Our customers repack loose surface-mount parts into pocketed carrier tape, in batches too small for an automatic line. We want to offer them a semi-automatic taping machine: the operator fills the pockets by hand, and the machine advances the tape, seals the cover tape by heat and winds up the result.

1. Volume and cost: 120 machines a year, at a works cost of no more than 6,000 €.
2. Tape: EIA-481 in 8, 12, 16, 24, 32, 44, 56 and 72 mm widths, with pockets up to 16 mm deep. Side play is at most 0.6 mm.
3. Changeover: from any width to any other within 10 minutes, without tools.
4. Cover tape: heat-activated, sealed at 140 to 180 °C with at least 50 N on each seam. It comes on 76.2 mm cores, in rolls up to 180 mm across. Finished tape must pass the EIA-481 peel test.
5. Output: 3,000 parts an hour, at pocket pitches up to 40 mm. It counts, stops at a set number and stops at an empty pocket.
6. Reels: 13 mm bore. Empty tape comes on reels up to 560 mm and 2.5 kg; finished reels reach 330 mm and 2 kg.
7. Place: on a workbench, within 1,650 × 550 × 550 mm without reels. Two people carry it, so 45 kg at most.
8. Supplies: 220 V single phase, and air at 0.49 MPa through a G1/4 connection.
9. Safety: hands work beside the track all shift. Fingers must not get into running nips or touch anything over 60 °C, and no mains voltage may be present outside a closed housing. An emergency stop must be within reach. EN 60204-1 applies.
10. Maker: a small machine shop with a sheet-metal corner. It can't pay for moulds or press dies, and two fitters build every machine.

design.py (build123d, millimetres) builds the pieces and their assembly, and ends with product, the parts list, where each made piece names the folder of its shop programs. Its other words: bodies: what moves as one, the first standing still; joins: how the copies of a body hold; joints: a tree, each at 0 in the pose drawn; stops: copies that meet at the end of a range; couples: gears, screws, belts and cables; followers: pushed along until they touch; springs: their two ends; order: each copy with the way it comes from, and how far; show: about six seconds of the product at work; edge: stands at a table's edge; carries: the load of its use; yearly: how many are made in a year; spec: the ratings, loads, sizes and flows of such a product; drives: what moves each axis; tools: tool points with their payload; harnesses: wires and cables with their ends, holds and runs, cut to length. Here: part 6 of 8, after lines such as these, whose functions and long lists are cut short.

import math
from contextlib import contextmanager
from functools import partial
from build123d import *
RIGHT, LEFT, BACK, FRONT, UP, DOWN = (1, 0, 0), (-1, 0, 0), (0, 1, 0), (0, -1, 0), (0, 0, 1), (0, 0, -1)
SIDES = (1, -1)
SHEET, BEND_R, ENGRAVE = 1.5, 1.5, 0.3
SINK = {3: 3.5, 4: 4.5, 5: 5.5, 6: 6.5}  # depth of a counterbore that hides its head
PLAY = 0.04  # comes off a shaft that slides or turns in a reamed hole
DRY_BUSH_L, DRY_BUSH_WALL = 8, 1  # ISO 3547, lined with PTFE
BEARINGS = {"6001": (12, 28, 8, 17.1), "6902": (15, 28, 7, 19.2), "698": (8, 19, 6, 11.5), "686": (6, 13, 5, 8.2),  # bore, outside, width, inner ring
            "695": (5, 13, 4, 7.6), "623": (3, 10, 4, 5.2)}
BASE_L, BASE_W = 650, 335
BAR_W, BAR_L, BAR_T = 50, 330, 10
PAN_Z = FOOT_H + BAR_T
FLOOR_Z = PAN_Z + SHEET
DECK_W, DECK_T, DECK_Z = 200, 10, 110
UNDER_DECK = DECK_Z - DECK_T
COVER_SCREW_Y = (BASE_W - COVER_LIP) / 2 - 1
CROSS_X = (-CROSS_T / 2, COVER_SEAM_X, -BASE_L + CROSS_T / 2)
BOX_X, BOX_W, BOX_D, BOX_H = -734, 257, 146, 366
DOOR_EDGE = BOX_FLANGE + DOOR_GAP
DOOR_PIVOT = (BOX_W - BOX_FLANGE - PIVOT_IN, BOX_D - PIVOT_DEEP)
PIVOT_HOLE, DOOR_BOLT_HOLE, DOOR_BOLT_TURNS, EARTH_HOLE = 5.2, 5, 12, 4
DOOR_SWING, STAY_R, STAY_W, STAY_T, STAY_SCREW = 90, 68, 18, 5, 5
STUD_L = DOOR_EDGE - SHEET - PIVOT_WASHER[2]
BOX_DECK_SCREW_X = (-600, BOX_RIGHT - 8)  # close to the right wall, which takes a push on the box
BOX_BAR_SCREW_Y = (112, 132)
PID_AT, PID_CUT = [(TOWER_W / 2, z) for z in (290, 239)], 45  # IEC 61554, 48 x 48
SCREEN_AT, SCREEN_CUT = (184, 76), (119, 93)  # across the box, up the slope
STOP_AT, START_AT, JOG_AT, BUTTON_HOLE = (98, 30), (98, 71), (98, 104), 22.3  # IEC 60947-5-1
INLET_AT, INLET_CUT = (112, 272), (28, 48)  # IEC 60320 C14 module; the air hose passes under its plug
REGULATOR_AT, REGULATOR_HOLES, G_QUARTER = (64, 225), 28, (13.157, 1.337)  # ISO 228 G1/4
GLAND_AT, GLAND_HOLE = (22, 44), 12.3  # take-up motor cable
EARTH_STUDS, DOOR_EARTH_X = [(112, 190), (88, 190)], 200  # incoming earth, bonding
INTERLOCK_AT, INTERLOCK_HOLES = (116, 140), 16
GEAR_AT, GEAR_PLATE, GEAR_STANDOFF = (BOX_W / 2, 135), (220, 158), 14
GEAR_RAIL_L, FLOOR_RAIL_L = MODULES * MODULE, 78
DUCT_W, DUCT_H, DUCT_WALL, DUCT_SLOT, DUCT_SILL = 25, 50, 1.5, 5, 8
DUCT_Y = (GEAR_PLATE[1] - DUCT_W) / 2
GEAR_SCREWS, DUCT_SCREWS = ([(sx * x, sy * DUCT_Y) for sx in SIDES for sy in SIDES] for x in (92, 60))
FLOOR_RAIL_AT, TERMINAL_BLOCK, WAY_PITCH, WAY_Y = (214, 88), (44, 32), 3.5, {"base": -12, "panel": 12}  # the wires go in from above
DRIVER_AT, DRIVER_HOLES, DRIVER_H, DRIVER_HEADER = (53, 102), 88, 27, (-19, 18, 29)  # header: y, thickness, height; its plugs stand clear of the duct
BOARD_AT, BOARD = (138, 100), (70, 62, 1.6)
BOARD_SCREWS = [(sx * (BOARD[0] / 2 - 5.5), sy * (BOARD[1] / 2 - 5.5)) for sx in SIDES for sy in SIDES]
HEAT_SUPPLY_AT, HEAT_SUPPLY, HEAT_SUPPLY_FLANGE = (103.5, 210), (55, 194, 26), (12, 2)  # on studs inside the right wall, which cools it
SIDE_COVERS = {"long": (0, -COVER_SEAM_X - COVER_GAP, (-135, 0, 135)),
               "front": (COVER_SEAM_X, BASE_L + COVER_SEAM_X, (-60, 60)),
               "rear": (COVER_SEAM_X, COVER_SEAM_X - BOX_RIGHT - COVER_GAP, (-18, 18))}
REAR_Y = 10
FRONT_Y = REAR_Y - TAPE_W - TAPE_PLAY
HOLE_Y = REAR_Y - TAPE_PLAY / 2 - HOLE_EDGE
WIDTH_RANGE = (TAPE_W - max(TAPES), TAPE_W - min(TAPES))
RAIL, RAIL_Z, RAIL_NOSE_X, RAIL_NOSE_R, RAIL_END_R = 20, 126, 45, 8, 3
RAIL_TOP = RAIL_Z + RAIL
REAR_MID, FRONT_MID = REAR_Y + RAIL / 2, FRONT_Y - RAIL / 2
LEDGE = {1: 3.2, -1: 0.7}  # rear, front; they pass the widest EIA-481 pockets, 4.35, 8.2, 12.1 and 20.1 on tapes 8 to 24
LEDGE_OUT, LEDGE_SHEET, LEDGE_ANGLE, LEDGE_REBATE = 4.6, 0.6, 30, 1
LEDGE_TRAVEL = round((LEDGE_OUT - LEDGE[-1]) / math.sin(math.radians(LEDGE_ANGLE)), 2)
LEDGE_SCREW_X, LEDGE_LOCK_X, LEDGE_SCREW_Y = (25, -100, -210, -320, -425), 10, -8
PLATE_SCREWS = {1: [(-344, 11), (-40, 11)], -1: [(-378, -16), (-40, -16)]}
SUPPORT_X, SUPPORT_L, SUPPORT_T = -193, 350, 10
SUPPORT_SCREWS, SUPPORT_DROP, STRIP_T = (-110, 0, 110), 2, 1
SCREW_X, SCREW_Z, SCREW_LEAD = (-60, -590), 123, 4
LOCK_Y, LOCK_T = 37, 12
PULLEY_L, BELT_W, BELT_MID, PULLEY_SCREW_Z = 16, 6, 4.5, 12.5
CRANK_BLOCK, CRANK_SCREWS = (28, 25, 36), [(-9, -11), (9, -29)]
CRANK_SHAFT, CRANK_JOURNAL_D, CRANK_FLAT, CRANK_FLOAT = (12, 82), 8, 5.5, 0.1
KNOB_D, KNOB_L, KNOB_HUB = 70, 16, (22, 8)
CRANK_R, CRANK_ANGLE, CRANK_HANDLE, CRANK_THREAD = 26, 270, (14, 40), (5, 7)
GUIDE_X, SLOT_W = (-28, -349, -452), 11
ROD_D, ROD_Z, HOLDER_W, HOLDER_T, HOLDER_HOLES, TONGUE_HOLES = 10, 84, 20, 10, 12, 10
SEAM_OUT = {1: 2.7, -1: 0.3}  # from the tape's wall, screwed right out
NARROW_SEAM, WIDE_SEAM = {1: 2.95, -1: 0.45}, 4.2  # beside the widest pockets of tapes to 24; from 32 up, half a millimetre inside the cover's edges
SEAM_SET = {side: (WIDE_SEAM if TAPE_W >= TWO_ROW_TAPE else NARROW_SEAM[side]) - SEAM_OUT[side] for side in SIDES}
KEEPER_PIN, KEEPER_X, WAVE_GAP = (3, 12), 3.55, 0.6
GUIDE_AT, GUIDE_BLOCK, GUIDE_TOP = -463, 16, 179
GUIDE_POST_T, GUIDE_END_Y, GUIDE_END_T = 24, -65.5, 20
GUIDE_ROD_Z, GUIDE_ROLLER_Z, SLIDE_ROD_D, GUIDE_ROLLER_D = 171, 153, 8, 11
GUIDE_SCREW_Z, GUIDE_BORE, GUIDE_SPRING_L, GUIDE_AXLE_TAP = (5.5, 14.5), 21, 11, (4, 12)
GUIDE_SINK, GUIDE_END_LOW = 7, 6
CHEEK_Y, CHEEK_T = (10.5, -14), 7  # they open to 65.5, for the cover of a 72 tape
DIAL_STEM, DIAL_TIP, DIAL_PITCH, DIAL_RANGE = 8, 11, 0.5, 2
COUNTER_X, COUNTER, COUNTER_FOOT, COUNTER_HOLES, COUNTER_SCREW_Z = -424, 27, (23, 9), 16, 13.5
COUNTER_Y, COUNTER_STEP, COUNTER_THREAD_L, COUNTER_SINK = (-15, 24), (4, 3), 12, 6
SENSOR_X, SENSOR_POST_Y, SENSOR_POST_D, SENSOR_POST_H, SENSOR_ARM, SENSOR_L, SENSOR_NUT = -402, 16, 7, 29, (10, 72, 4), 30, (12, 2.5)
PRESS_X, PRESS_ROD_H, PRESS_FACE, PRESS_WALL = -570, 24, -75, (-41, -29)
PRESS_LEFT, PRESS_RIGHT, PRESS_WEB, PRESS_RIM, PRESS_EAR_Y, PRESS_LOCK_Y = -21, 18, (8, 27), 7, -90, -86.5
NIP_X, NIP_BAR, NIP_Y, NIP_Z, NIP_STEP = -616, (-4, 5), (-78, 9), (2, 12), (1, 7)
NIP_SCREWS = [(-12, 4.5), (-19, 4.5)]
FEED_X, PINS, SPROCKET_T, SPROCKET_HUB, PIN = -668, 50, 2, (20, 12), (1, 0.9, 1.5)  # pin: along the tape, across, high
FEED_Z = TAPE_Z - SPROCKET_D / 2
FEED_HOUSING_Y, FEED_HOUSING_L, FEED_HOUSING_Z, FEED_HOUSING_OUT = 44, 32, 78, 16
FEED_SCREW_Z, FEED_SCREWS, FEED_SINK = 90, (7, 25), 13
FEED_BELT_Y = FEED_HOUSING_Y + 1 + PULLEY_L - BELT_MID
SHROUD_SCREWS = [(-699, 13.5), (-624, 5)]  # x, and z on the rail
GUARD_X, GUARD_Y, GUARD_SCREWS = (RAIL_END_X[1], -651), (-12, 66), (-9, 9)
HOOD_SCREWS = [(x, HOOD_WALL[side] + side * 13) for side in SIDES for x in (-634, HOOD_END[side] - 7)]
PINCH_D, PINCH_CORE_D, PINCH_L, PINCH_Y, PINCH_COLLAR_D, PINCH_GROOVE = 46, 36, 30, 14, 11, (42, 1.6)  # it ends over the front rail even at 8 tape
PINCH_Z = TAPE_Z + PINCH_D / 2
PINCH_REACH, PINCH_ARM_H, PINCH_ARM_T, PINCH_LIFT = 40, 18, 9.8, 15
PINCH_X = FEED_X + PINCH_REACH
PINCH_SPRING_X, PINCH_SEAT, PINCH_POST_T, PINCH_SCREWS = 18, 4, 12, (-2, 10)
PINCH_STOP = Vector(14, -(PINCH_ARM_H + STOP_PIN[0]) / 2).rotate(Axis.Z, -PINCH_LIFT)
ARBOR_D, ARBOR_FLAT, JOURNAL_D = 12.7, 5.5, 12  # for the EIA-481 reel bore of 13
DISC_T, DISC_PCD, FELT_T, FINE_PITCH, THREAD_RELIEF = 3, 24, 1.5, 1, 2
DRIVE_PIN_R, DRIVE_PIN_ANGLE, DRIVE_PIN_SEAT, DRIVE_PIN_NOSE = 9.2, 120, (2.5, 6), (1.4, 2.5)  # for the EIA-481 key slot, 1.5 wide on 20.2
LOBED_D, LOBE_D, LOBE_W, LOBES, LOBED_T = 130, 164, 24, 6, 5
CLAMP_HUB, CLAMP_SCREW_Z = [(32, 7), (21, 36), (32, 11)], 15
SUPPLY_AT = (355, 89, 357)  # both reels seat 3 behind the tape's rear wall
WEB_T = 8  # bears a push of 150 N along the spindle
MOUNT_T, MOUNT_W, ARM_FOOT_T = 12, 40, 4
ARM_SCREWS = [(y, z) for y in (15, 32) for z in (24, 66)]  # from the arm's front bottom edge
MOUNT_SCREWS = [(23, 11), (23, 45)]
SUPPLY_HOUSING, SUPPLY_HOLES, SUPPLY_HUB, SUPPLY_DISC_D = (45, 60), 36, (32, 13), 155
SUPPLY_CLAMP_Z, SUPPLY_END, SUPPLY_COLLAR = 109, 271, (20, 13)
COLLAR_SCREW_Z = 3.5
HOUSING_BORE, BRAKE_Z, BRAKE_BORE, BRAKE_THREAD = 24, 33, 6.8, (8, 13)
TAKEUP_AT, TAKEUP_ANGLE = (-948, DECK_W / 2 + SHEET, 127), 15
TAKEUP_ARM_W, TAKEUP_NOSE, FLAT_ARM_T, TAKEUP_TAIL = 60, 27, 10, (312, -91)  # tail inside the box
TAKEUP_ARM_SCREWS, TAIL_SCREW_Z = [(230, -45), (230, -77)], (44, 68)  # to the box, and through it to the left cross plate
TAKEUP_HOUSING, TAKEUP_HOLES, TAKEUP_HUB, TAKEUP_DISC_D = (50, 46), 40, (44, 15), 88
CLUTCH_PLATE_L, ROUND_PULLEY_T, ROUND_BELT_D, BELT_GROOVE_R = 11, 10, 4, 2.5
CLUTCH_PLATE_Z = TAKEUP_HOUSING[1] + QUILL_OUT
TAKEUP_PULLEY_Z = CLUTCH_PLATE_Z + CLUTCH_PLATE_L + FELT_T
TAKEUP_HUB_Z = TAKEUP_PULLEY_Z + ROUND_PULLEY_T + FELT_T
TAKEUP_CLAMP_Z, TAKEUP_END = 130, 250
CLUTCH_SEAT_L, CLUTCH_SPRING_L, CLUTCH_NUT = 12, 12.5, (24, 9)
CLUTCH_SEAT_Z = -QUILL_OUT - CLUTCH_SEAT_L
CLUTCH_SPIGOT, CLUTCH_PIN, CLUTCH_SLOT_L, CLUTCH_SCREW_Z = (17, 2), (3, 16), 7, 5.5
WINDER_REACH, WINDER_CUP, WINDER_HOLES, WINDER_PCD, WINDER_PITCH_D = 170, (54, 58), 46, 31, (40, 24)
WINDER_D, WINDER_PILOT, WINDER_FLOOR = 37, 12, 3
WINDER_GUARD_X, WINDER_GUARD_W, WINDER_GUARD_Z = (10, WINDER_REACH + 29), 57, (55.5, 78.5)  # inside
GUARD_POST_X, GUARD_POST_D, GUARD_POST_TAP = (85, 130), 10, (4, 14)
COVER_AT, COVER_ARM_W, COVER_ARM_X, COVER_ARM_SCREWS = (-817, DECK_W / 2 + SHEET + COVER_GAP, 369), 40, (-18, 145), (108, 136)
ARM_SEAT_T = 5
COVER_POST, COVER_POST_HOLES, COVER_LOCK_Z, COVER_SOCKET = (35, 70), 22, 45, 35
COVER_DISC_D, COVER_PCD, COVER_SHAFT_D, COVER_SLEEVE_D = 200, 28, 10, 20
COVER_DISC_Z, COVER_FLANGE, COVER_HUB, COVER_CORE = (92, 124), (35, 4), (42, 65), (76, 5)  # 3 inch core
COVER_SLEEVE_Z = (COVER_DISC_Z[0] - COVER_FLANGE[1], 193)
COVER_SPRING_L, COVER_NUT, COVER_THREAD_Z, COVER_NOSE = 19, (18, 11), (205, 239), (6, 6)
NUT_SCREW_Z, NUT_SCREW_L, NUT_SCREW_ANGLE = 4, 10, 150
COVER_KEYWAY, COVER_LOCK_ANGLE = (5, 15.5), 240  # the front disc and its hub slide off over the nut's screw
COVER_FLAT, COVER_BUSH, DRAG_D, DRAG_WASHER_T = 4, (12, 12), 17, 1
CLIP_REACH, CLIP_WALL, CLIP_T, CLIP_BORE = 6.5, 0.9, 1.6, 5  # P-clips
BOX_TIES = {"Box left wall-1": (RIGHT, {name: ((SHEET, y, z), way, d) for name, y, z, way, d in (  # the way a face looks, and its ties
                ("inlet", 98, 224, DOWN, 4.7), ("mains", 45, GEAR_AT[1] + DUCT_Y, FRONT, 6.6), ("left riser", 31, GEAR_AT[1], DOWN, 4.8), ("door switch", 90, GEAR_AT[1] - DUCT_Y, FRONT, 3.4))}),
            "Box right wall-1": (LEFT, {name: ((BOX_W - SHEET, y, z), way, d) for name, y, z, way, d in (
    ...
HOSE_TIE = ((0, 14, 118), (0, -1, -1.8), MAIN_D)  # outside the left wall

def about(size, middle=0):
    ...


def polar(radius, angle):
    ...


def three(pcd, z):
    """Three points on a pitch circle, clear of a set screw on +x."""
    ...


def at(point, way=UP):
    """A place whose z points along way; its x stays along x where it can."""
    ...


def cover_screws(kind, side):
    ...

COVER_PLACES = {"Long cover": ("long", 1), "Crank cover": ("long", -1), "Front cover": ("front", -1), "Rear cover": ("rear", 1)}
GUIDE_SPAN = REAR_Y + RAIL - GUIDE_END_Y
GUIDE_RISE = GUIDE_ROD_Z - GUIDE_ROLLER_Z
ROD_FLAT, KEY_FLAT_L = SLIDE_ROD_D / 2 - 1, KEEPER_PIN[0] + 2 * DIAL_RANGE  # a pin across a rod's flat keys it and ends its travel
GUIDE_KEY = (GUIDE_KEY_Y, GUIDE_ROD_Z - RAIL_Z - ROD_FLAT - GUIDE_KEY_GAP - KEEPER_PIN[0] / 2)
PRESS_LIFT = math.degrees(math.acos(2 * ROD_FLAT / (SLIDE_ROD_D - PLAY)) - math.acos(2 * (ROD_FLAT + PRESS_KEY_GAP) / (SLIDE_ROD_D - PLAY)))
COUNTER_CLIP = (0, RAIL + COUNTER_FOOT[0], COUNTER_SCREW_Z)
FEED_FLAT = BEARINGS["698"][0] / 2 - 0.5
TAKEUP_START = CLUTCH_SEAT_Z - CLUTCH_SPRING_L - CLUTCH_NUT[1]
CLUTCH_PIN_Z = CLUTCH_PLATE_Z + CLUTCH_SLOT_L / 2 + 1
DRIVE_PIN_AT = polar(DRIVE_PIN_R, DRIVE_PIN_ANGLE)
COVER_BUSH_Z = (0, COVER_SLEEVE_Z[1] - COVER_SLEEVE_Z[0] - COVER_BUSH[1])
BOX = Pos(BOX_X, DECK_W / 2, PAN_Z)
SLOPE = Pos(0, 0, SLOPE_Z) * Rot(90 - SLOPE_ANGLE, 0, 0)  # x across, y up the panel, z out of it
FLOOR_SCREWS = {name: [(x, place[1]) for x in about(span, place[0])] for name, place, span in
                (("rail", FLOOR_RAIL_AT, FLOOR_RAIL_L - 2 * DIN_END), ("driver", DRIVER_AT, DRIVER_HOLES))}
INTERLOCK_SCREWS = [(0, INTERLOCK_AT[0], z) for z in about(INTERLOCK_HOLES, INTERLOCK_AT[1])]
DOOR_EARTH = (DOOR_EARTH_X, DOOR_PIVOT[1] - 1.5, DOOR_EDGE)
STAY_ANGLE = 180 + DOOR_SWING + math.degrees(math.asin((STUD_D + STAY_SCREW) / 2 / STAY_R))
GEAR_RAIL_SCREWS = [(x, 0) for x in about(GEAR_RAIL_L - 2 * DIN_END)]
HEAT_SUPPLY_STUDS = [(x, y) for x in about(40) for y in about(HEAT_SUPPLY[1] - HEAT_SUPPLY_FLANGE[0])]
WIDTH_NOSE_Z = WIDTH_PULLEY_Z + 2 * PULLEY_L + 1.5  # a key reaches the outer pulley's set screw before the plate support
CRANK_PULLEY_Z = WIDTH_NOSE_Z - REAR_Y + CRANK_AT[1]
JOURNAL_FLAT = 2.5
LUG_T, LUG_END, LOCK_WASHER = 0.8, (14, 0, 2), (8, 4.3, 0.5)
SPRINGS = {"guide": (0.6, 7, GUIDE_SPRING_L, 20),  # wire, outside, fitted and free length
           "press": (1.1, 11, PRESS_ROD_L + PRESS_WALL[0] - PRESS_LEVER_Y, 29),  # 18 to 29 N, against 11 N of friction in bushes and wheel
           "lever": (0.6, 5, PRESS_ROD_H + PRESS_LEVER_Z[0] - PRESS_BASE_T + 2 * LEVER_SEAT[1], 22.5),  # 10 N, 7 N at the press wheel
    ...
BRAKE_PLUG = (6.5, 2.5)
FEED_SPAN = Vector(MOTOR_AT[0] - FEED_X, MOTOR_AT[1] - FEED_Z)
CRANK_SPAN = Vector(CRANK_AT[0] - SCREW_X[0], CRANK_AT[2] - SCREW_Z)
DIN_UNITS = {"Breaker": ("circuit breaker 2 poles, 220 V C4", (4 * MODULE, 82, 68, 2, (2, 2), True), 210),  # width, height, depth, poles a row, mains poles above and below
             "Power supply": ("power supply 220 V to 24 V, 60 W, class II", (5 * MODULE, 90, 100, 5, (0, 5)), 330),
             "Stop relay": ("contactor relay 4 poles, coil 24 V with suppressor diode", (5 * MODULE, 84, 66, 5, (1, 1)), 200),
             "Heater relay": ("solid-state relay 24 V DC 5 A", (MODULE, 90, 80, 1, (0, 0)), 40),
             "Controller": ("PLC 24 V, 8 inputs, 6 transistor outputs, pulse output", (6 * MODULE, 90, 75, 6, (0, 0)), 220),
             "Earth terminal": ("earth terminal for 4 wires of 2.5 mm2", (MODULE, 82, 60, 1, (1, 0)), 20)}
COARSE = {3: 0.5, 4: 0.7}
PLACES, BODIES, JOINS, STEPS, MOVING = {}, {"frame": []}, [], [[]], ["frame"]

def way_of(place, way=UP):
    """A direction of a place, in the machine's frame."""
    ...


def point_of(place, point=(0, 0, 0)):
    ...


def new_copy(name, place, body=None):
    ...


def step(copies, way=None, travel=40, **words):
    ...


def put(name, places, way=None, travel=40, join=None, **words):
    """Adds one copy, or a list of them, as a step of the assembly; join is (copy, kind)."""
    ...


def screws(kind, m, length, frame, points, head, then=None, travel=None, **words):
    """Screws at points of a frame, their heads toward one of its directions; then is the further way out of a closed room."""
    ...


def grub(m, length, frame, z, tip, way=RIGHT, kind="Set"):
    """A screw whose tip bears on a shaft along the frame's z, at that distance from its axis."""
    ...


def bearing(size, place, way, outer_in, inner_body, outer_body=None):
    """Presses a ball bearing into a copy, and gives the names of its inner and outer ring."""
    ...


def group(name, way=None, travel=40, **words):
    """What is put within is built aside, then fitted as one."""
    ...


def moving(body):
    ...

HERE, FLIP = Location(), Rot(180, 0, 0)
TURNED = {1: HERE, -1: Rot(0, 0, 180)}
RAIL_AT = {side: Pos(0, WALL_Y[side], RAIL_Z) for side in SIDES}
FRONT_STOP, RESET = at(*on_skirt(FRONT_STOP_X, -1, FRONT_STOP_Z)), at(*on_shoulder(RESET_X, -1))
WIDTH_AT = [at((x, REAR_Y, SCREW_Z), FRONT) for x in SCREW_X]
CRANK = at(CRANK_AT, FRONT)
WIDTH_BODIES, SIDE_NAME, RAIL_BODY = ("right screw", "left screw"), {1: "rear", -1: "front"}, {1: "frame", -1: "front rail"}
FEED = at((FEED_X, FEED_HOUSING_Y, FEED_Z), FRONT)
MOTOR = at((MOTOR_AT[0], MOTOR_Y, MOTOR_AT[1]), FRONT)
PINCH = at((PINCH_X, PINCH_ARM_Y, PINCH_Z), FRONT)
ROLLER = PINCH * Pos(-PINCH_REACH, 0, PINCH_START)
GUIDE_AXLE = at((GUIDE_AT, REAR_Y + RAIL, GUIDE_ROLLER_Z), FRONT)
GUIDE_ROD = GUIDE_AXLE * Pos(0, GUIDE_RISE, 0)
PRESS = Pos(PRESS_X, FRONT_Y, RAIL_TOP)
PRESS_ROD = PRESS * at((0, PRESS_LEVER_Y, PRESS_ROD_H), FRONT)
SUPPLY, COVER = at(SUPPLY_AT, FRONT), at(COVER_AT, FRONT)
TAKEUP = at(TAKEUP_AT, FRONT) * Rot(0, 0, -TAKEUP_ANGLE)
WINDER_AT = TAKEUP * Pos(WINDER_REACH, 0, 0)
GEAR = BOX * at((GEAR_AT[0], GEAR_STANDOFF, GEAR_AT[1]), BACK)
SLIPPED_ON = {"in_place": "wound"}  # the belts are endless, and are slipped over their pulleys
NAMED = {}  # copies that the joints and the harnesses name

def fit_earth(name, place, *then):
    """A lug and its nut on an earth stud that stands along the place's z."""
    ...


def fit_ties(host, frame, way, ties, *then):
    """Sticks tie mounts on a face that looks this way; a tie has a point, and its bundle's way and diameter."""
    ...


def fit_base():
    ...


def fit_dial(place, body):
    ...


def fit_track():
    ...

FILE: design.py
def fit_feed():
    width = BEARINGS["698"][2]
    with group("sprocket drive", LEFT, 80):
        housing = put("Feed housing", FEED)
        put("Feed spacer", FEED * Pos(0, 0, width), BACK)
        grub(4, 6, FEED, FEED_HOUSING_L / 2, (BEARINGS["698"][1] - PLAY) / 2, LEFT)
        with moving("sprocket"):
            shaft = put("Feed shaft", FEED, BACK, 70)
        for z, way in ((0, BACK), (FEED_HOUSING_L - width, FRONT)):
            JOINS.append([bearing("698", FEED * Pos(0, 0, z), way, housing, "sprocket")[0], shaft, "press"])
            STEPS[-1][-1]["travel"] = 40
        with moving("sprocket"):
            sprocket, pulley = FEED * Pos(0, 0, FEED_HOUSING_Y - HOLE_Y), FEED * Pos(0, 0, -PULLEY_L - 1)
            put("Sprocket", sprocket, FRONT)
            grub(4, 5, sprocket, (SPROCKET_T + SPROCKET_HUB[1]) / 2, FEED_FLAT)
            put("Feed pulley", pulley, BACK)
            grub(4, 6, pulley, PULLEY_SCREW_Z, FEED_FLAT)
    screws("Cap", 5, 30, FEED, [(FEED_SINK - FEED_HOUSING_OUT, FEED_SCREW_Z - FEED_Z, z) for z in FEED_SCREWS], LEFT)
    put("Sprocket shroud", RAIL_AT[1], UP)
    screws("Flat", 3, 10, RAIL_AT[1], [(x, -LEDGE[1], z) for x, z in SHROUD_SCREWS], FRONT)
    put("Feed belt", FEED * Pos(0, 0, FEED_HOUSING_Y - FEED_BELT_Y) * Rot(0, 0, math.degrees(math.atan2(FEED_SPAN.Y, FEED_SPAN.X))), **SLIPPED_ON)
    put("Sprocket guard", Pos(0, 0, FEED_HOUSING_Z - SHEET), DOWN, 55)
    screws("Button", 4, 8, FEED, [(x, FEED_HOUSING_Z - SHEET - FEED_Z, FEED_HOUSING_L / 2) for x in GUARD_SCREWS], FRONT)
    post = at((PINCH_X, REAR_Y + RAIL, PINCH_Z), FRONT)
    put("Stop pin", post * Pos(PINCH_STOP.X, PINCH_STOP.Y, -PINCH_POST_T), BACK, join=(put("Pinch post", post, UP, 60), "press"))
    screws("Cap", 4, 16, post, [(x, RAIL_Z + RAIL / 2 - PINCH_Z, SINK[4] - PINCH_POST_T) for x in PINCH_SCREWS], DOWN)
    put("Belt hood", Pos(0, 0, DECK_Z), UP)
    put("Sprocket hood", Pos(0, 0, DECK_Z), UP)
    screws("Button", 4, 8, HERE, [(*p, DECK_Z + SHEET) for p in HOOD_SCREWS], UP)
    guard = Pos(NIP_X, REAR_Y, RAIL_TOP)
    put("Nip guard", guard, UP)
    screws("Cap", 3, 12, guard, [(*p, NIP_STEP[1]) for p in NIP_SCREWS], UP)
    put("Pinch spring", Pos(PINCH_X + PINCH_SPRING_X, REAR_Y + RAIL - 5, RAIL_TOP - PINCH_SEAT), UP)
    with moving("pinch arm"), group("pinch roller", UP, 50):
        put("Pinch axle", PINCH * Pos(-PINCH_REACH, 0, 0), FRONT, join=(put("Pinch arm", PINCH), "press"))
        with moving("pinch roller"), group("roller", FRONT, 100):
            core = put("Pinch core", ROLLER)
            put("Pinch tyre", ROLLER, FRONT, 90, join=(core, "glue"))
            for z, way in ((0, BACK), (PINCH_L - width, FRONT)):
                JOINS.append([bearing("698", ROLLER * Pos(0, 0, z), way, core, "pinch arm")[0], "Pinch axle-1", "press"])
        put("E-clip", ROLLER * Pos(0, 0, PINCH_L), LEFT)
    put("Pinch pivot", post, FRONT)


def fit_cover_guide():
    post, end = RAIL_AT[1] * Pos(GUIDE_AT, RAIL, 0), GUIDE_AXLE * Pos(0, 0, GUIDE_SPAN)
    with group("cover guide", UP, 60):
        holder = put("Guide post", post)
        put("Guide axle", GUIDE_AXLE, FRONT)
        screws("Cap", 4, 16, post, [(0, GUIDE_POST_T - GUIDE_SINK, GUIDE_ROLLER_Z - RAIL_Z)], BACK)
        with moving("guide roller"):
            put("Guide roller", GUIDE_AXLE * Pos(0, 0, 0.2), FRONT, 130)
        put("Guide spring", GUIDE_ROD * Pos(0, 0, -GUIDE_BORE), FRONT)
        rod = GUIDE_ROD * Rot(0, 0, 90)
        with moving("cover guide"):
            put("Guide slide rod", rod, FRONT)
            for y in CHEEK_Y:
                cheek = rod * Pos(0, 0, REAR_Y + RAIL - y)
                put("Guide cheek", cheek, FRONT, 110)
                grub(4, 8, cheek, 0, (SLIDE_ROD_D - PLAY) / 2, kind="Nylon-tip thumb")  # its head stands clear over the cover tape
        put("Keeper pin", post * at((-KEEPER_PIN[1] / 2, *GUIDE_KEY), RIGHT), LEFT, join=(holder, "press"))
        put("Guide end", end, FRONT)
        grub(4, 5, end, GUIDE_END_T / 2, ROD_FLAT)
        dial = end * Pos(0, GUIDE_RISE, GUIDE_END_T)
        fit_dial(dial, "guide dial")
        grub(4, 4, dial, -DIAL_STEM / 2, SLIDE_ROD_D / 2)
    screws("Cap", 4, 25, post, [(0, GUIDE_POST_T - GUIDE_SINK, z) for z in GUIDE_SCREW_Z], BACK)


COUNTER_AT = RAIL_AT[1] * Pos(COUNTER_X, 0, 0)
SENSOR_CLIP = COUNTER_AT * at(COUNTER_CLIP, BACK)
HOLE_SENSOR, POCKET_SENSOR = Pos(COUNTER_X, HOLE_Y, RAIL_TOP + 1.5), Pos(SENSOR_X, (REAR_Y + FRONT_Y) / 2, RAIL_TOP + 6)


def fit_sensors():
    put("Counter block", COUNTER_AT, UP)
    screws("Cap", 4, 25, COUNTER_AT, [(x, RAIL + COUNTER_FOOT[0] - COUNTER_SINK, COUNTER_SCREW_Z) for x in about(COUNTER_HOLES)], BACK)
    put("Beam receiver", HOLE_SENSOR, UP)
    put("Thin nut", Pos(COUNTER_X, HOLE_Y, RAIL_TOP + COUNTER), UP)
    post = Pos(SENSOR_X, REAR_Y + SENSOR_POST_Y, RAIL_TOP)
    put("Sensor post", post, UP)
    with group("pocket sensor", UP):
        put("Sensor arm", post * Pos(0, 0, SENSOR_POST_H))
        put("Optical sensor", POCKET_SENSOR, UP)
        for z, way in ((-SENSOR_NUT[1], DOWN), (SENSOR_ARM[2], UP)):
            put("Sensor nut", Pos(SENSOR_X, POCKET_SENSOR.position.Y, RAIL_TOP + SENSOR_POST_H + z), way)
    screws("Cap", 3, 40, post, [(0, 0, SENSOR_POST_H + SENSOR_ARM[2])], UP)
    NAMED["sensor clip"] = put("Cable clip", SENSOR_CLIP, BACK)
    screws("Button", 3, 10, SENSOR_CLIP, [(0, 0, CLIP_T)], UP)


GEAR_ROW = ["Breaker", "Power supply", "Stop relay", "Heater relay", "Heater relay", "Controller", "Earth terminal"]
REGULATOR, INLET = BOX * Pos(0, *REGULATOR_AT), BOX * at((0, *INLET_AT), LEFT) * Rot(0, 0, 180)
DRIVER_BOARD = BOX * Pos(*BOARD_AT, GEAR_STANDOFF)
HEATER_SUPPLY = BOX * at((BOX_W - SHEET, *HEAT_SUPPLY_AT), LEFT)
DOORWAY = [0, BOX_D + 14, 0]
DRIVER, TERMINALS, INTERLOCK = BOX * Pos(*DRIVER_AT, SHEET), BOX * Pos(*FLOOR_RAIL_AT, SHEET), BOX * Pos(SHEET, *INTERLOCK_AT)


def fit_control_box():
    with group("control box", BACK, 160):
        front = put("Box front", BOX)
        cheek = put("Box cheek", BOX, UP, 160, join=(front, "weld"))
        seat = put("Cover arm seat", COVER, BACK, join=(cheek, "weld"))
        floor = put("Box floor", BOX, DOWN, join=(front, "weld"))
        top = put("Box top", BOX, UP, join=(front, "weld"))
        left, right = put("Box left wall", BOX, LEFT), put("Box right wall", BOX, RIGHT)
        JOINS.extend([wall, other, "weld"] for wall in (left, right) for other in (front, floor, top))  # TIG corner seams, ground flush
        JOINS.extend([[cheek, top, "weld"], [seat, left, "weld"]])
        put("Door stud", BOX * Pos(*DOOR_PIVOT, SHEET), UP, join=(floor, "weld"))
        put("Hinge bar", BOX * Pos(*DOOR_PIVOT, BOX_H - SHEET), DOWN, join=(top, "weld"))
        put("Weld stud", [HEATER_SUPPLY * Pos(*p) for p in HEAT_SUPPLY_STUDS], LEFT, join=(right, "weld"))
        put("Door stud", BOX * at((SHEET, DOOR_PIVOT[1], BOX_H / 2), RIGHT), RIGHT, join=(left, "weld"))
        put("Standoff", [GEAR * Pos(*p, -GEAR_STANDOFF) for p in GEAR_SCREWS], FRONT, join=(front, "press"))
        put("Standoff", [DRIVER_BOARD * Pos(*p, -GEAR_STANDOFF) for p in BOARD_SCREWS], DOWN, join=(floor, "press"))
        put("Earth stud", [BOX * at((0, *p), RIGHT) for p in EARTH_STUDS], LEFT, join=(left, "press"))
        put("Clinch nut", [BOX * at((*p, 0), DOWN) for points in FLOOR_SCREWS.values() for p in points], DOWN, join=(floor, "press"))
    screws("Button", 5, 10, HERE, [(x, DECK_W / 2 + SHEET, DECK_Z - DECK_T / 2) for x in BOX_DECK_SCREW_X], BACK, [-40, *DOORWAY[1:]], 70)
    screws("Button", 5, 10, HERE, [(BAR_W / 2 - BASE_L, y, FLOOR_Z) for y in BOX_BAR_SCREW_Y], UP, DOORWAY, 100)


def fit_electrics():
    put("Cable entry", BOX, BACK, 160, join=("Box front-1", "snap"))
    put("Gland", BOX * at((0, *GLAND_AT), LEFT), LEFT, 12)
    put("Gland nut", BOX * at((SHEET, *GLAND_AT), RIGHT), path=[[40, 0, 0], DOORWAY])
    for name, point, angle in zip(("inlet", "bonding"), EARTH_STUDS, (90, 180)):
        fit_earth(name, BOX * at((SHEET, *point), RIGHT) * Rot(0, 0, angle), DOORWAY)
    for host, (way, ties) in BOX_TIES.items():
        fit_ties(host, BOX, way, ties, DOORWAY)
    for name, place, holes, t, aside in (("Stepper driver", DRIVER, "driver", 3, 20), ("Terminal rail", TERMINALS, "rail", 1, -20)):
        put(name, place, path=[[0, 0, 30], [aside, 0, 0], DOORWAY])
        screws("Button", 4, t + 5, BOX, [(*p, SHEET + t) for p in FLOOR_SCREWS[holes]], UP, [4 * aside, *DOORWAY[1:]], 40)
    put("Driver board", DRIVER_BOARD, path=[[0, 0, 100], DOORWAY])
    screws("Button", 4, 8, DRIVER_BOARD, [(*p, BOARD[2]) for p in BOARD_SCREWS], UP, DOORWAY, 100)
    put("Terminal block", TERMINALS, path=[[0, 0, 30], [-20, 0, 0], DOORWAY], join=("Terminal rail-1", "snap"))
    ducts = [GEAR * Pos(0, side * DUCT_Y, SHEET) for side in SIDES]
    with group("gear plate", BACK, 160):
        put("Clinch nut", [GEAR * at((*p, 0), DOWN) for p in GEAR_RAIL_SCREWS + DUCT_SCREWS], FRONT, join=(put("Gear plate", GEAR), "press"))
        put("Gear rail", GEAR * Pos(0, 0, SHEET), BACK)
        screws("Button", 4, 6, GEAR, [(*p, SHEET + 1) for p in GEAR_RAIL_SCREWS], UP)
        put("Wire duct", ducts, BACK)
        screws("Button", 4, 6, GEAR, [(*p, SHEET + DUCT_WALL) for p in DUCT_SCREWS], UP)
    screws("Button", 4, 8, GEAR, [(*p, SHEET) for p in GEAR_SCREWS], UP)
    x = -GEAR_RAIL_L / 2
    for name in GEAR_ROW:
        width = DIN_UNITS[name][1][0]
        put(name, GEAR * Pos(x + width / 2, 0, SHEET), BACK, 160, join=("Gear rail-1", "snap"))
        x += width
    put("Door switch", INTERLOCK, path=[[20, 0, 0], DOORWAY])
    screws("Button", 4, 8, BOX, INTERLOCK_SCREWS, LEFT)
    panel = BOX * SLOPE
    put("Emergency stop", panel * Pos(*STOP_AT), way_of(panel), 50)
    put("Push button", [panel * Pos(*p) for p in (START_AT, JOG_AT)], way_of(panel), 50)
    put("Button nut", [panel * at((*p, -SHEET), DOWN) for p in (STOP_AT, START_AT, JOG_AT)], way_of(panel, DOWN))
    put("Mains inlet", INLET, LEFT, join=("Box left wall-1", "snap"))
    fit_ties("Box left wall-1", BOX, LEFT, {"hose": HOSE_TIE})
    put("Filter regulator", REGULATOR, LEFT)
    screws("Button", 4, 8, REGULATOR, [(SHEET, y, 0) for y in about(REGULATOR_HOLES)], RIGHT, DOORWAY, 40)
    put("Temperature controller", [BOX * at((x, 0, z), FRONT) for x, z in PID_AT], FRONT, 80, join=("Box front-1", "snap"))
    for k, duct in enumerate(ducts, 1):  # over the mains; the 24 V wires are laid on them
        put("Duct divider", duct, BACK, 130, join=(f"Wire duct-{k}", "snap"))
    for k, duct in enumerate(ducts, 1):
        put("Duct lid", duct * Pos(0, 0, DUCT_H), BACK, 100, join=(f"Wire duct-{k}", "snap"))
    put("Heater supply", HEATER_SUPPLY, path=[[-9, 0, 0], [0, 6, 36], [-21, 0, 0], DOORWAY])  # in over the PLC, and down onto its studs
    put("Supply nut", [HEATER_SUPPLY * Pos(*p, HEAT_SUPPLY_FLANGE[1]) for p in HEAT_SUPPLY_STUDS], path=[[-25, 0, 0], DOORWAY])
    stay = BOX * Pos(*DOOR_PIVOT, BOX_H - DOOR_EDGE - SHEET - STAY_T)
    with moving("door"), group("door", path=[[0, 20, 0], [-12, 0, 0], [0, 80, 0]]):
        door = put("Door", BOX)
        put("Door stay", stay, DOWN, join=(door, "weld"))
        put("Earth stud", BOX * Pos(DOOR_EARTH), DOWN, join=(door, "press"))
        fit_earth("door", BOX * Pos(DOOR_EARTH) * Pos(0, 0, SHEET))
    put("Pivot washer", BOX * Pos(*DOOR_PIVOT, SHEET + STUD_L), BACK, 20)
    opening = (panel * Pos(*SCREEN_AT, -50)).position  # the pivots are reached through the screen's cut-out
    for name, place, body in (("Door pivot", BOX * Pos(*DOOR_PIVOT, SHEET + STUD_L), "frame"), ("Door pivot", BOX * at((*DOOR_PIVOT, BOX_H - SHEET - STUD_L), DOWN), "frame"),
                              ("Stay screw", stay * at((*polar(STAY_R, STAY_ANGLE), 0), DOWN), "door")):
        x, y, z = opening - place.position
        with moving(body):
            put(name, place, path=[[0, 0, z], [x, 0, 0], [0, y, 0], [100 * v for v in way_of(panel)]])
    put("Touch screen", panel * Pos(*SCREEN_AT), way_of(panel), join=("Box front-1", "snap"))
    with moving("door bolt"):
        NAMED["door bolt"] = screws("Cap", 4, 25, BOX, [(0, DOOR_PIVOT[1], BOX_H / 2)], LEFT)[0]


def fit_reel_discs(name, spindle, hub, hub_z, hub_l, disc, clamp_z):
    with moving(f"{name} spindle"), group(f"{name} hub", FRONT, 230):
        seat = put(hub, spindle * Pos(0, 0, hub_z))
        NAMED[f"{name} pin"] = put("Drive pin", spindle * Pos(*DRIVE_PIN_AT, hub_z + hub_l), FRONT, join=(seat, "press"))
        put(disc, spindle * Pos(0, 0, hub_z + hub_l), FRONT)
        screws("Flat", 3, 8, spindle, three(DISC_PCD, hub_z + hub_l + DISC_T), UP)
        grub(5, 10, spindle, hub_z + hub_l / 2, ARBOR_FLAT)
    with moving(f"{name} clamp"):
        with group(f"{name} clamp", FRONT, 180):
            put("Clamp hub", spindle * Pos(0, 0, clamp_z + LOBED_T))
            put("Lobed disc", spindle * Pos(0, 0, clamp_z), BACK)
            screws("Flat", 3, 10, spindle, three(DISC_PCD, clamp_z), DOWN)
        NAMED[f"{name} clamp"] = grub(4, 12, spindle, clamp_z + LOBED_T + CLAMP_SCREW_Z, ARBOR_FLAT, kind="Thumb")


def fit_spindle_bearings(size, spindle, housing, length, body):
    return [bearing(size, spindle * Pos(0, 0, z), way, housing, body)[0] for z, way in ((0, BACK), (length - BEARINGS[size][2], FRONT))]


def fit_supply():
    mount, arm = Pos(0, SUPPLY_AT[1], PAN_Z), Pos(0, SUPPLY_AT[1], 0)
    put("Arm mount", mount, RIGHT)
    screws("Cap", 6, 16, mount, [(MOUNT_T - SINK[6], *p) for p in MOUNT_SCREWS], RIGHT)
    with group("supply arm", RIGHT):  # TIG stitch welds
        web = put("Arm web", arm)
        upright = put("Arm upright", Pos(*SUPPLY_AT), UP, join=(web, "weld"))
        foot = put("Arm foot", mount * Pos(MOUNT_T, 0, 0), BACK, join=(web, "weld"))
        rim = put("Arm rim", arm, BACK)
        JOINS.extend([rim, other, "weld"] for other in (web, upright, foot))
    screws("Button", 6, 12, mount, [(MOUNT_T + ARM_FOOT_T, *p) for p in ARM_SCREWS], RIGHT)
    with group("supply spindle", FRONT):
        rings = fit_spindle_bearings("6001", SUPPLY, put("Supply housing", SUPPLY), SUPPLY_HOUSING[1], "supply spindle")
        with moving("supply spindle"):
            shaft = put("Supply spindle", SUPPLY, FRONT, 80)
            JOINS.extend([ring, shaft, "press"] for ring in rings)
            put("Spindle collar", SUPPLY * Pos(0, 0, -SUPPLY_COLLAR[1]), BACK)
            grub(4, 4, SUPPLY, COLLAR_SCREW_Z - SUPPLY_COLLAR[1], JOURNAL_D / 2)
        brake = SUPPLY * at((0, JOURNAL_D / 2, BRAKE_Z), BACK)
        put("Brake plug", brake, UP)
        put("Brake spring", brake * Pos(0, 0, BRAKE_PLUG[1]), UP)
        grub(8, 10, SUPPLY, BRAKE_Z, JOURNAL_D / 2 + BRAKE_PLUG[1] + SPRINGS["brake"][2], BACK)
    screws("Button", 4, 16, SUPPLY, [(x, 0, -WEB_T) for x in about(SUPPLY_HOLES)], DOWN)
    fit_reel_discs("supply", SUPPLY, "Supply hub", SUPPLY_HOUSING[1], SUPPLY_HUB[1], "Supply disc", SUPPLY_CLAMP_Z)


def fit_takeup():
    put("Takeup arm", at(TAKEUP_AT, FRONT), way_of(TAKEUP, LEFT), 130)
    screws("Button", 5, 20, HERE, [(CROSS_X[2], TAKEUP_AT[1] + FLAT_ARM_T, z) for z in TAIL_SCREW_Z], BACK, [0, 0, 60], 60)
    screws("Button", 6, 12, at(TAKEUP_AT, FRONT), [(*p, SHEET) for p in TAKEUP_ARM_SCREWS], UP)
    with group("take-up housing", FRONT):
        housing = put("Takeup housing", TAKEUP * Rot(0, 0, 90))
        with moving("take-up spindle"):
            quill = put("Clutch quill", TAKEUP, FRONT, 50)
        JOINS.extend([[ring, quill, "press"] for ring in fit_spindle_bearings("6902", TAKEUP, housing, TAKEUP_HOUSING[1], "take-up spindle")])
    screws("Cap", 4, 16, TAKEUP, [(0, y, SINK[4] - FLAT_ARM_T) for y in about(TAKEUP_HOLES)], DOWN)
    # The spring draws the spindle back, and so grips the pulley between the felts.
    with moving("take-up spindle"):
        with group("take-up spindle", FRONT, 110):
            shaft = put("Takeup spindle", TAKEUP)
            put("Clutch felt", TAKEUP * Pos(0, 0, TAKEUP_HUB_Z - FELT_T), BACK, 120)
            with moving("take-up pulley"), group("take-up pulley", BACK, 120):  # it slips on its bush whenever the tape stands
                pulley = put("Takeup pulley", TAKEUP * Pos(0, 0, TAKEUP_PULLEY_Z))
                put("Pulley bush", TAKEUP * Pos(0, 0, TAKEUP_PULLEY_Z + (ROUND_PULLEY_T - DRY_BUSH_L) / 2), FRONT, join=(pulley, "press"))
            for name, z in (("Clutch felt", TAKEUP_PULLEY_Z - FELT_T), ("Clutch plate", CLUTCH_PLATE_Z)):
                put(name, TAKEUP * Pos(0, 0, z), BACK, 120)
            put("Clutch pin", TAKEUP * at((CLUTCH_PIN[1] / 2, 0, CLUTCH_PIN_Z), LEFT), way_of(TAKEUP, RIGHT), join=(shaft, "press"))
    with group("take-up motor", FRONT):
        put("Winder cup", WINDER_AT)
        face = WINDER_AT * Pos(0, 0, WINDER_CUP[1] - WINDER_FLOOR)
        step([new_copy("Takeup motor case", face), new_copy("Takeup motor shaft", face, "take-up rotor")], BACK, 90)
        screws("Flat", 3, 8, WINDER_AT, three(WINDER_PCD, WINDER_CUP[1]), UP)
        with moving("take-up rotor"):
            put("Winder pulley", WINDER_AT * Pos(0, 0, TAKEUP_PULLEY_Z), FRONT)
            grub(4, 5, WINDER_AT, TAKEUP_PULLEY_Z + ROUND_PULLEY_T + 4, JOURNAL_FLAT)
    screws("Cap", 4, 16, WINDER_AT, [(x, 0, SINK[4] - FLAT_ARM_T) for x in about(WINDER_HOLES)], DOWN)
    posts, (back, front) = lambda z: [(x, 0, z) for x in GUARD_POST_X], WINDER_GUARD_Z
    put("Guard post", [TAKEUP * Pos(p) for p in posts(0)], FRONT, 80)
    screws("Cap", 4, 16, TAKEUP, posts(SINK[4] - FLAT_ARM_T), DOWN)
    put("Winder guard back", TAKEUP * Pos(0, 0, back), FRONT)
    put("Guard spacer", [TAKEUP * Pos(p) for p in posts(back + SHEET)], FRONT)
    put("Takeup belt", TAKEUP * Pos(0, 0, TAKEUP_PULLEY_Z + ROUND_PULLEY_T / 2), **SLIPPED_ON)
    put("Winder guard", TAKEUP * Pos(0, 0, front), FRONT)
    screws("Button", 4, 35, TAKEUP, posts(front + SHEET), UP)
    fit_reel_discs("take-up", TAKEUP, "Takeup hub", TAKEUP_HUB_Z, TAKEUP_HUB[1], "Takeup disc", TAKEUP_CLAMP_Z)
    with moving("take-up spindle"):
        for name, z in (("Clutch seat", CLUTCH_SEAT_Z), ("Clutch spring", CLUTCH_SEAT_Z - CLUTCH_SPRING_L)):
            put(name, TAKEUP * Pos(0, 0, z), BACK)
    with moving("clutch nut"):
        nut = TAKEUP * Pos(0, 0, TAKEUP_START) * TURNED[-1]
        put("Clutch nut", nut, BACK)
        NAMED["clutch nut"] = grub(4, 6, nut, CLUTCH_SCREW_Z, JOURNAL_D / 2, kind="Nylon-tip")

def fit_cover_holder():
    along = lambda z: COVER * Pos(0, 0, z)
    (rear, front), (start, end) = COVER_DISC_Z, COVER_SLEEVE_Z
    put("Cover arm", COVER, LEFT, 80)
    screws("Button", 6, 12, COVER, [(x, 0, -FLAT_ARM_T - ARM_SEAT_T) for x in COVER_ARM_SCREWS], DOWN)
    put("Cover post", COVER, FRONT)
    screws("Cap", 4, 16, COVER, [(0, y, SINK[4] - FLAT_ARM_T) for y in about(COVER_POST_HOLES)], DOWN)
    put("Cover shaft", COVER * Rot(0, 0, 90), FRONT)
    grub(5, 20, COVER, COVER_LOCK_Z, COVER_FLAT, BACK)
    put("Cover collar", along(COVER_POST[1]), FRONT, 180)
    put("Drag felt", along(start - FELT_T), FRONT, 170)
    with moving("cover reel"), group("cover reel", FRONT, 170):
        sleeve = put("Cover sleeve", along(start))
        for z, way in zip(COVER_BUSH_Z, (BACK, FRONT)):
            put("Cover bush", along(start + z), way, join=(sleeve, "press"))
        put("Cover disc", along(rear), FRONT, 120)
        put("Core ring", along(rear + DISC_T), FRONT, 120)
        put("Core O-ring", along(rear + DISC_T + COVER_CORE[1] / 2), FRONT, 120)
        screws("Flat", 3, 12, COVER, three(COVER_PCD, rear + DISC_T + COVER_CORE[1]), UP)
    spring = end + FELT_T + DRAG_WASHER_T
    put("Drag felt", along(end), FRONT, 70)
    put("Drag washer", along(end + FELT_T) * Rot(0, 0, 90), FRONT, 70)
    put("Cover spring", along(spring), FRONT, 70)
    keyed = COVER * Rot(0, 0, NUT_SCREW_ANGLE)
    with moving("tension nut"):
        put("Tension nut", keyed * Pos(0, 0, spring + COVER_SPRING_L), FRONT, 70)
        NAMED["tension nut"] = grub(4, NUT_SCREW_L, keyed, spring + COVER_SPRING_L + NUT_SCREW_Z, COVER_SHAFT_D / 2, kind="Nylon-tip")
    with moving("cover clamp"):
        with group("cover clamp", FRONT, 140):
            put("Cover hub", keyed * Pos(0, 0, front + DISC_T))
            put("Front cover disc", keyed * Pos(0, 0, front + DISC_T) * FLIP, BACK)
            screws("Flat", 3, 8, keyed, three(COVER_PCD, front), DOWN)
        NAMED["cover clamp"] = grub(4, 16, keyed * Rot(0, 0, COVER_LOCK_ANGLE), front + DISC_T + CLAMP_SCREW_Z, (COVER_SLEEVE_D - PLAY) / 2, kind="Thumb")


def fit_crank_belt():
    for name, place, body, tip in (("Width pulley", WIDTH_AT[0] * Pos(0, 0, WIDTH_NOSE_Z), "right screw", JOURNAL_FLAT), ("Crank pulley", CRANK * Pos(0, 0, CRANK_PULLEY_Z), "crank", CRANK_FLAT)):
        with moving(body):
            put(name, place * FLIP, FRONT, 80)
            grub(4, 5, place * FLIP, PULLEY_SCREW_Z, tip)
    put("Crank belt", WIDTH_AT[0] * Pos(0, 0, WIDTH_NOSE_Z - BELT_MID) * Rot(0, 0, math.degrees(math.atan2(CRANK_SPAN.Y, CRANK_SPAN.X))), **SLIPPED_ON)


def fit_width_knob():
    knob = CRANK * Pos(0, 0, CRANK_SHAFT[1] - KNOB_L)
    handle = knob * Pos(*polar(CRANK_R, CRANK_ANGLE), KNOB_L)
    with moving("crank"):
        put("Width knob", knob, FRONT)
        grub(4, 5, knob, KNOB_HUB[1] / 2, CRANK_FLAT)
        step([new_copy("Handle pin", handle), new_copy("Crank handle", handle, "crank handle")], FRONT)


def fit_covers():
    for side in SIDES:
        support = Pos(SUPPORT_X, side * (DECK_W + SUPPORT_T) / 2, UNDER_DECK) * TURNED[side]
        with group(f"{SIDE_NAME[side]} support", (0, side, 0)):
            put("Slide strip", support * Pos(0, 0, RAIL_TOP - STRIP_T - UNDER_DECK), UP, join=(put("Plate support", support), "glue"))
        screws("Cap", 4, 16, support, [(x, SUPPORT_T / 2 - SINK[4], DECK_T / 2) for x in SUPPORT_SCREWS], BACK)
    fit_crank_belt()
    for name, (kind, side) in COVER_PLACES.items():
        right, length, holes = SIDE_COVERS[kind]
        place = Pos(right - length / 2, 0, 0) * TURNED[side]
        with group(f"{SIDE_NAME[side]} {kind} cover", (0, side, 0), 80):
            put("Clinch nut", [place * Pos(x, COVER_SCREW_Y, FLOOR_Z + SHEET) for x in holes], UP, 10, join=(put(name, place), "press"))
            if kind == "front":
                for button, seat in (("Emergency stop", FRONT_STOP), ("Reset button", RESET)):
                    put(button, seat, way_of(seat), 50)
                    put("Button nut", seat * at((0, 0, -SHEET), DOWN), way_of(seat, DOWN))
        put("Lock washer", [at((*p, PAN_Z), DOWN) for p in cover_screws(kind, side)], DOWN, 10)  # they earth the cover through its screws
        screws("Button", 4, 8, HERE, [(*p, PAN_Z - LOCK_WASHER[2]) for p in cover_screws(kind, side)], DOWN)
    fit_width_knob()
    for side, body in RAIL_BODY.items():
        top = RAIL_AT[side] * Pos(0, 0, RAIL)
        with moving(body):
            put(f"{SIDE_NAME[side].capitalize()} work plate", top, UP)
            screws("Button", 3, 6, top, [(*p, SHEET) for p in PLATE_SCREWS[side]], UP)


fit_base()
fit_track()
fit_feed()
fit_cover_guide()
fit_sensors()
fit_control_box()
fit_takeup()
fit_cover_holder()
fit_electrics()
fit_supply()
fit_covers()

# ======================================================================== axes
def joint(name, kind, on, place, axis, moves=None, **words):
    return {"name": name, "type": kind, "on": on, "moves": moves or name, "at": point_of(place), "axis": list(axis), **words}


def stop(name, value, *between):
    return {"joint": name, "at": value, "between": list(between)}


HEAD_NO = {-1: 1, 1: 2}
DIAL_TURNS = 360 * DIAL_RANGE / DIAL_PITCH
REEL_SEAT = {"supply": SUPPLY_HOUSING[1] + SUPPLY_HUB[1] + DISC_T, "take-up": TAKEUP_HUB_Z + TAKEUP_HUB[1] + DISC_T}
CLAMP_GAP = {"supply": SUPPLY_CLAMP_Z - REEL_SEAT["supply"] - DRIVE_PIN_NOSE[1], "take-up": TAKEUP_CLAMP_Z - REEL_SEAT["take-up"] - DRIVE_PIN_NOSE[1],
             "cover": COVER_DISC_Z[1] - COVER_DISC_Z[0] - DISC_T - COVER_CORE[1]}
NARROW_SEAMS = {f"{name} seam screw": round(360 * (NARROW_SEAM[side] - SEAM_OUT[side] - SEAM_SET[side]) / DIAL_PITCH) for side, name in SIDE_NAME.items()}
# The ranges of lock screws, nuts and door bolt are their working ones: each can be screwed right off
JOINTS = [
    joint("width lock", "screw", "frame", Pos(SCREW_X[1], LOCK_Y, SCREW_Z + 6), UP, pitch=COARSE[4], range=[0, 360]),
    joint("width", "slide", "frame", Pos(GUIDE_X[1], FRONT_MID, ROD_Z), BACK, "front rail", range=list(WIDTH_RANGE)),
    joint("left screw", "hinge", "frame", WIDTH_AT[1], FRONT, range=[360 * end / SCREW_LEAD for end in WIDTH_RANGE], after={"width lock": 360, **NARROW_SEAMS},
          holds_by=[NAMED["width lock"], "Width screw-2"]),
    joint("right screw", "hinge", "frame", WIDTH_AT[0], FRONT),
    joint("crank", "hinge", "frame", CRANK * Pos(0, 0, -CRANK_BLOCK[2] / 2), FRONT),
    joint("crank handle", "hinge", "crank", PLACES["Crank handle"][0] * Pos(0, 0, CRANK_HANDLE[1] / 2), FRONT),
    joint("ledge lock", "screw", "front rail", RAIL_AT[-1] * Pos(LEDGE_LOCK_X, LEDGE_SCREW_Y, 0), DOWN, pitch=COARSE[4], range=[0, 360]),
    joint("front ledge", "slide", "front rail", RAIL_AT[-1] * Pos(LEDGE_SCREW_X[2], LEDGE_SCREW_Y, 0), way_of(Rot(0, 0, LEDGE_ANGLE), LEFT), range=[0, LEDGE_TRAVEL],
          after={"ledge lock": 360}, holds_by=[NAMED["ledge lock"], "Front ledge-1"]),
    joint("belt idler", "hinge", "frame", PLACES["Bearing 695 outer"][-1], FRONT),
    joint("feed", "hinge", "frame", FEED, FRONT, "sprocket"),
    joint("feed rotor", "hinge", "frame", MOTOR, FRONT),
    joint("pinch arm", "hinge", "frame", PINCH * Pos(0, 0, PINCH_ARM_T / 2), BACK, range=[0, PINCH_LIFT]),
    joint("pinch roller", "hinge", "pinch arm", ROLLER, FRONT),
    joint("guide roller", "hinge", "frame", GUIDE_AXLE * Pos(0, 0, GUIDE_SPAN / 2), FRONT),
    joint("guide dial", "screw", "frame", PLACES["Dial sleeve"][1], FRONT, pitch=DIAL_PITCH, range=[-DIAL_TURNS, DIAL_TURNS]),
    joint("cover guide", "slide", "frame", GUIDE_ROD, FRONT, range=[-DIAL_RANGE, DIAL_RANGE]),
    joint("press lock", "screw", "front rail", PRESS * Pos(PRESS_LEFT, PRESS_LOCK_Y, PRESS_ROD_H), LEFT, pitch=COARSE[3], range=[0, 360]),
    joint("press dial", "screw", "front rail", PLACES["Dial sleeve"][0], FRONT, pitch=DIAL_PITCH, range=[-DIAL_TURNS, DIAL_TURNS], after={"press lock": 360},
          holds_by=[NAMED["press lock"], "Dial thimble-1"]),
    joint("press slide", "turn-slide", "front rail", PRESS_ROD, FRONT, range={"slide": [-DIAL_RANGE, DIAL_RANGE], "turn": [0, round(PRESS_LIFT, 1)]}),
    joint("press wheel", "hinge", "press slide", PLACES["Bearing 623 outer"][0], FRONT),
    joint("supply", "hinge", "frame", SUPPLY, FRONT, "supply spindle", holds_by=["Brake plug-1", "Supply spindle-1"]),
    joint("take-up", "hinge", "frame", TAKEUP, FRONT, "take-up spindle"),
    joint("clutch slip", "hinge", "take-up spindle", PLACES["Takeup pulley"][0], FRONT, "take-up pulley", holds_by=["Clutch felt-1", "Takeup pulley-1"]),
    joint("take-up rotor", "hinge", "frame", WINDER_AT * Pos(0, 0, WINDER_CUP[1]), FRONT),
    joint("cover reel", "hinge", "frame", COVER * Pos(0, 0, COVER_DISC_Z[0]), FRONT, holds_by=["Drag felt-2", "Cover sleeve-1"]),
    *(joint(f"{name} clamp", "slide", on, place, FRONT, range=[-CLAMP_GAP[name], off], comes_out=True, holds_by=[NAMED[f"{name} clamp"], shaft]) for name, on, place, off, shaft in (
        ("supply", "supply spindle", SUPPLY * Pos(0, 0, SUPPLY_CLAMP_Z), SUPPLY_END - SUPPLY_CLAMP_Z, "Supply spindle-1"),
        ("take-up", "take-up spindle", TAKEUP * Pos(0, 0, TAKEUP_CLAMP_Z), TAKEUP_END - TAKEUP_CLAMP_Z, "Takeup spindle-1"),
        ("cover", "cover reel", COVER * Pos(0, 0, COVER_DISC_Z[1]), COVER_SLEEVE_Z[1] - COVER_DISC_Z[1], "Cover sleeve-1"))),
    joint("tension nut", "screw", "frame", PLACES["Tension nut"][0], FRONT, pitch=FINE_PITCH, range=[-7 * 360, 10 * 360], holds_by=[NAMED["tension nut"], "Cover shaft-1"]),
    joint("clutch nut", "screw", "take-up spindle", PLACES["Clutch nut"][0], FRONT, pitch=FINE_PITCH, range=[-3 * 360, 2 * 360], holds_by=[NAMED["clutch nut"], "Takeup spindle-1"]),
    joint("door bolt", "screw", "frame", BOX * Pos(SHEET, DOOR_PIVOT[1], BOX_H / 2), LEFT, pitch=COARSE[4], range=[0, 360 * DOOR_BOLT_TURNS]),
    joint("door", "hinge", "frame", BOX * Pos(*DOOR_PIVOT, BOX_H / 2), DOWN, range=[0, DOOR_SWING], after={"door bolt": 360 * DOOR_BOLT_TURNS}, holds_by="hand"),
]
STOPS = [stop("width", WIDTH_RANGE[0], "Carriage-2", "Rod holder-3"), stop("width", WIDTH_RANGE[1], "Carriage-2", "Rod holder-4"),
         *(stop("front ledge", end, "Front ledge-1", NAMED["ledge screw"]) for end in (0, LEDGE_TRAVEL)),
         stop("pinch arm", 0, "Pinch tyre-1", "Sprocket-1"), stop("pinch arm", PINCH_LIFT, "Pinch arm-1", "Stop pin-1"),
         stop("press slide.turn", 0, "Bearing 623 outer-1", NAMED["front anvil"]), stop("press slide.turn", round(PRESS_LIFT, 1), "Press rod-1", NAMED["press key"]),
         stop("supply clamp", -CLAMP_GAP["supply"], "Lobed disc-2", NAMED["supply pin"]), stop("take-up clamp", -CLAMP_GAP["take-up"], "Lobed disc-1", NAMED["take-up pin"]),
         stop("cover clamp", -CLAMP_GAP["cover"], "Front cover disc-1", "Core ring-1"), stop("door", DOOR_SWING, "Stay screw-1", "Hinge bar-1")]
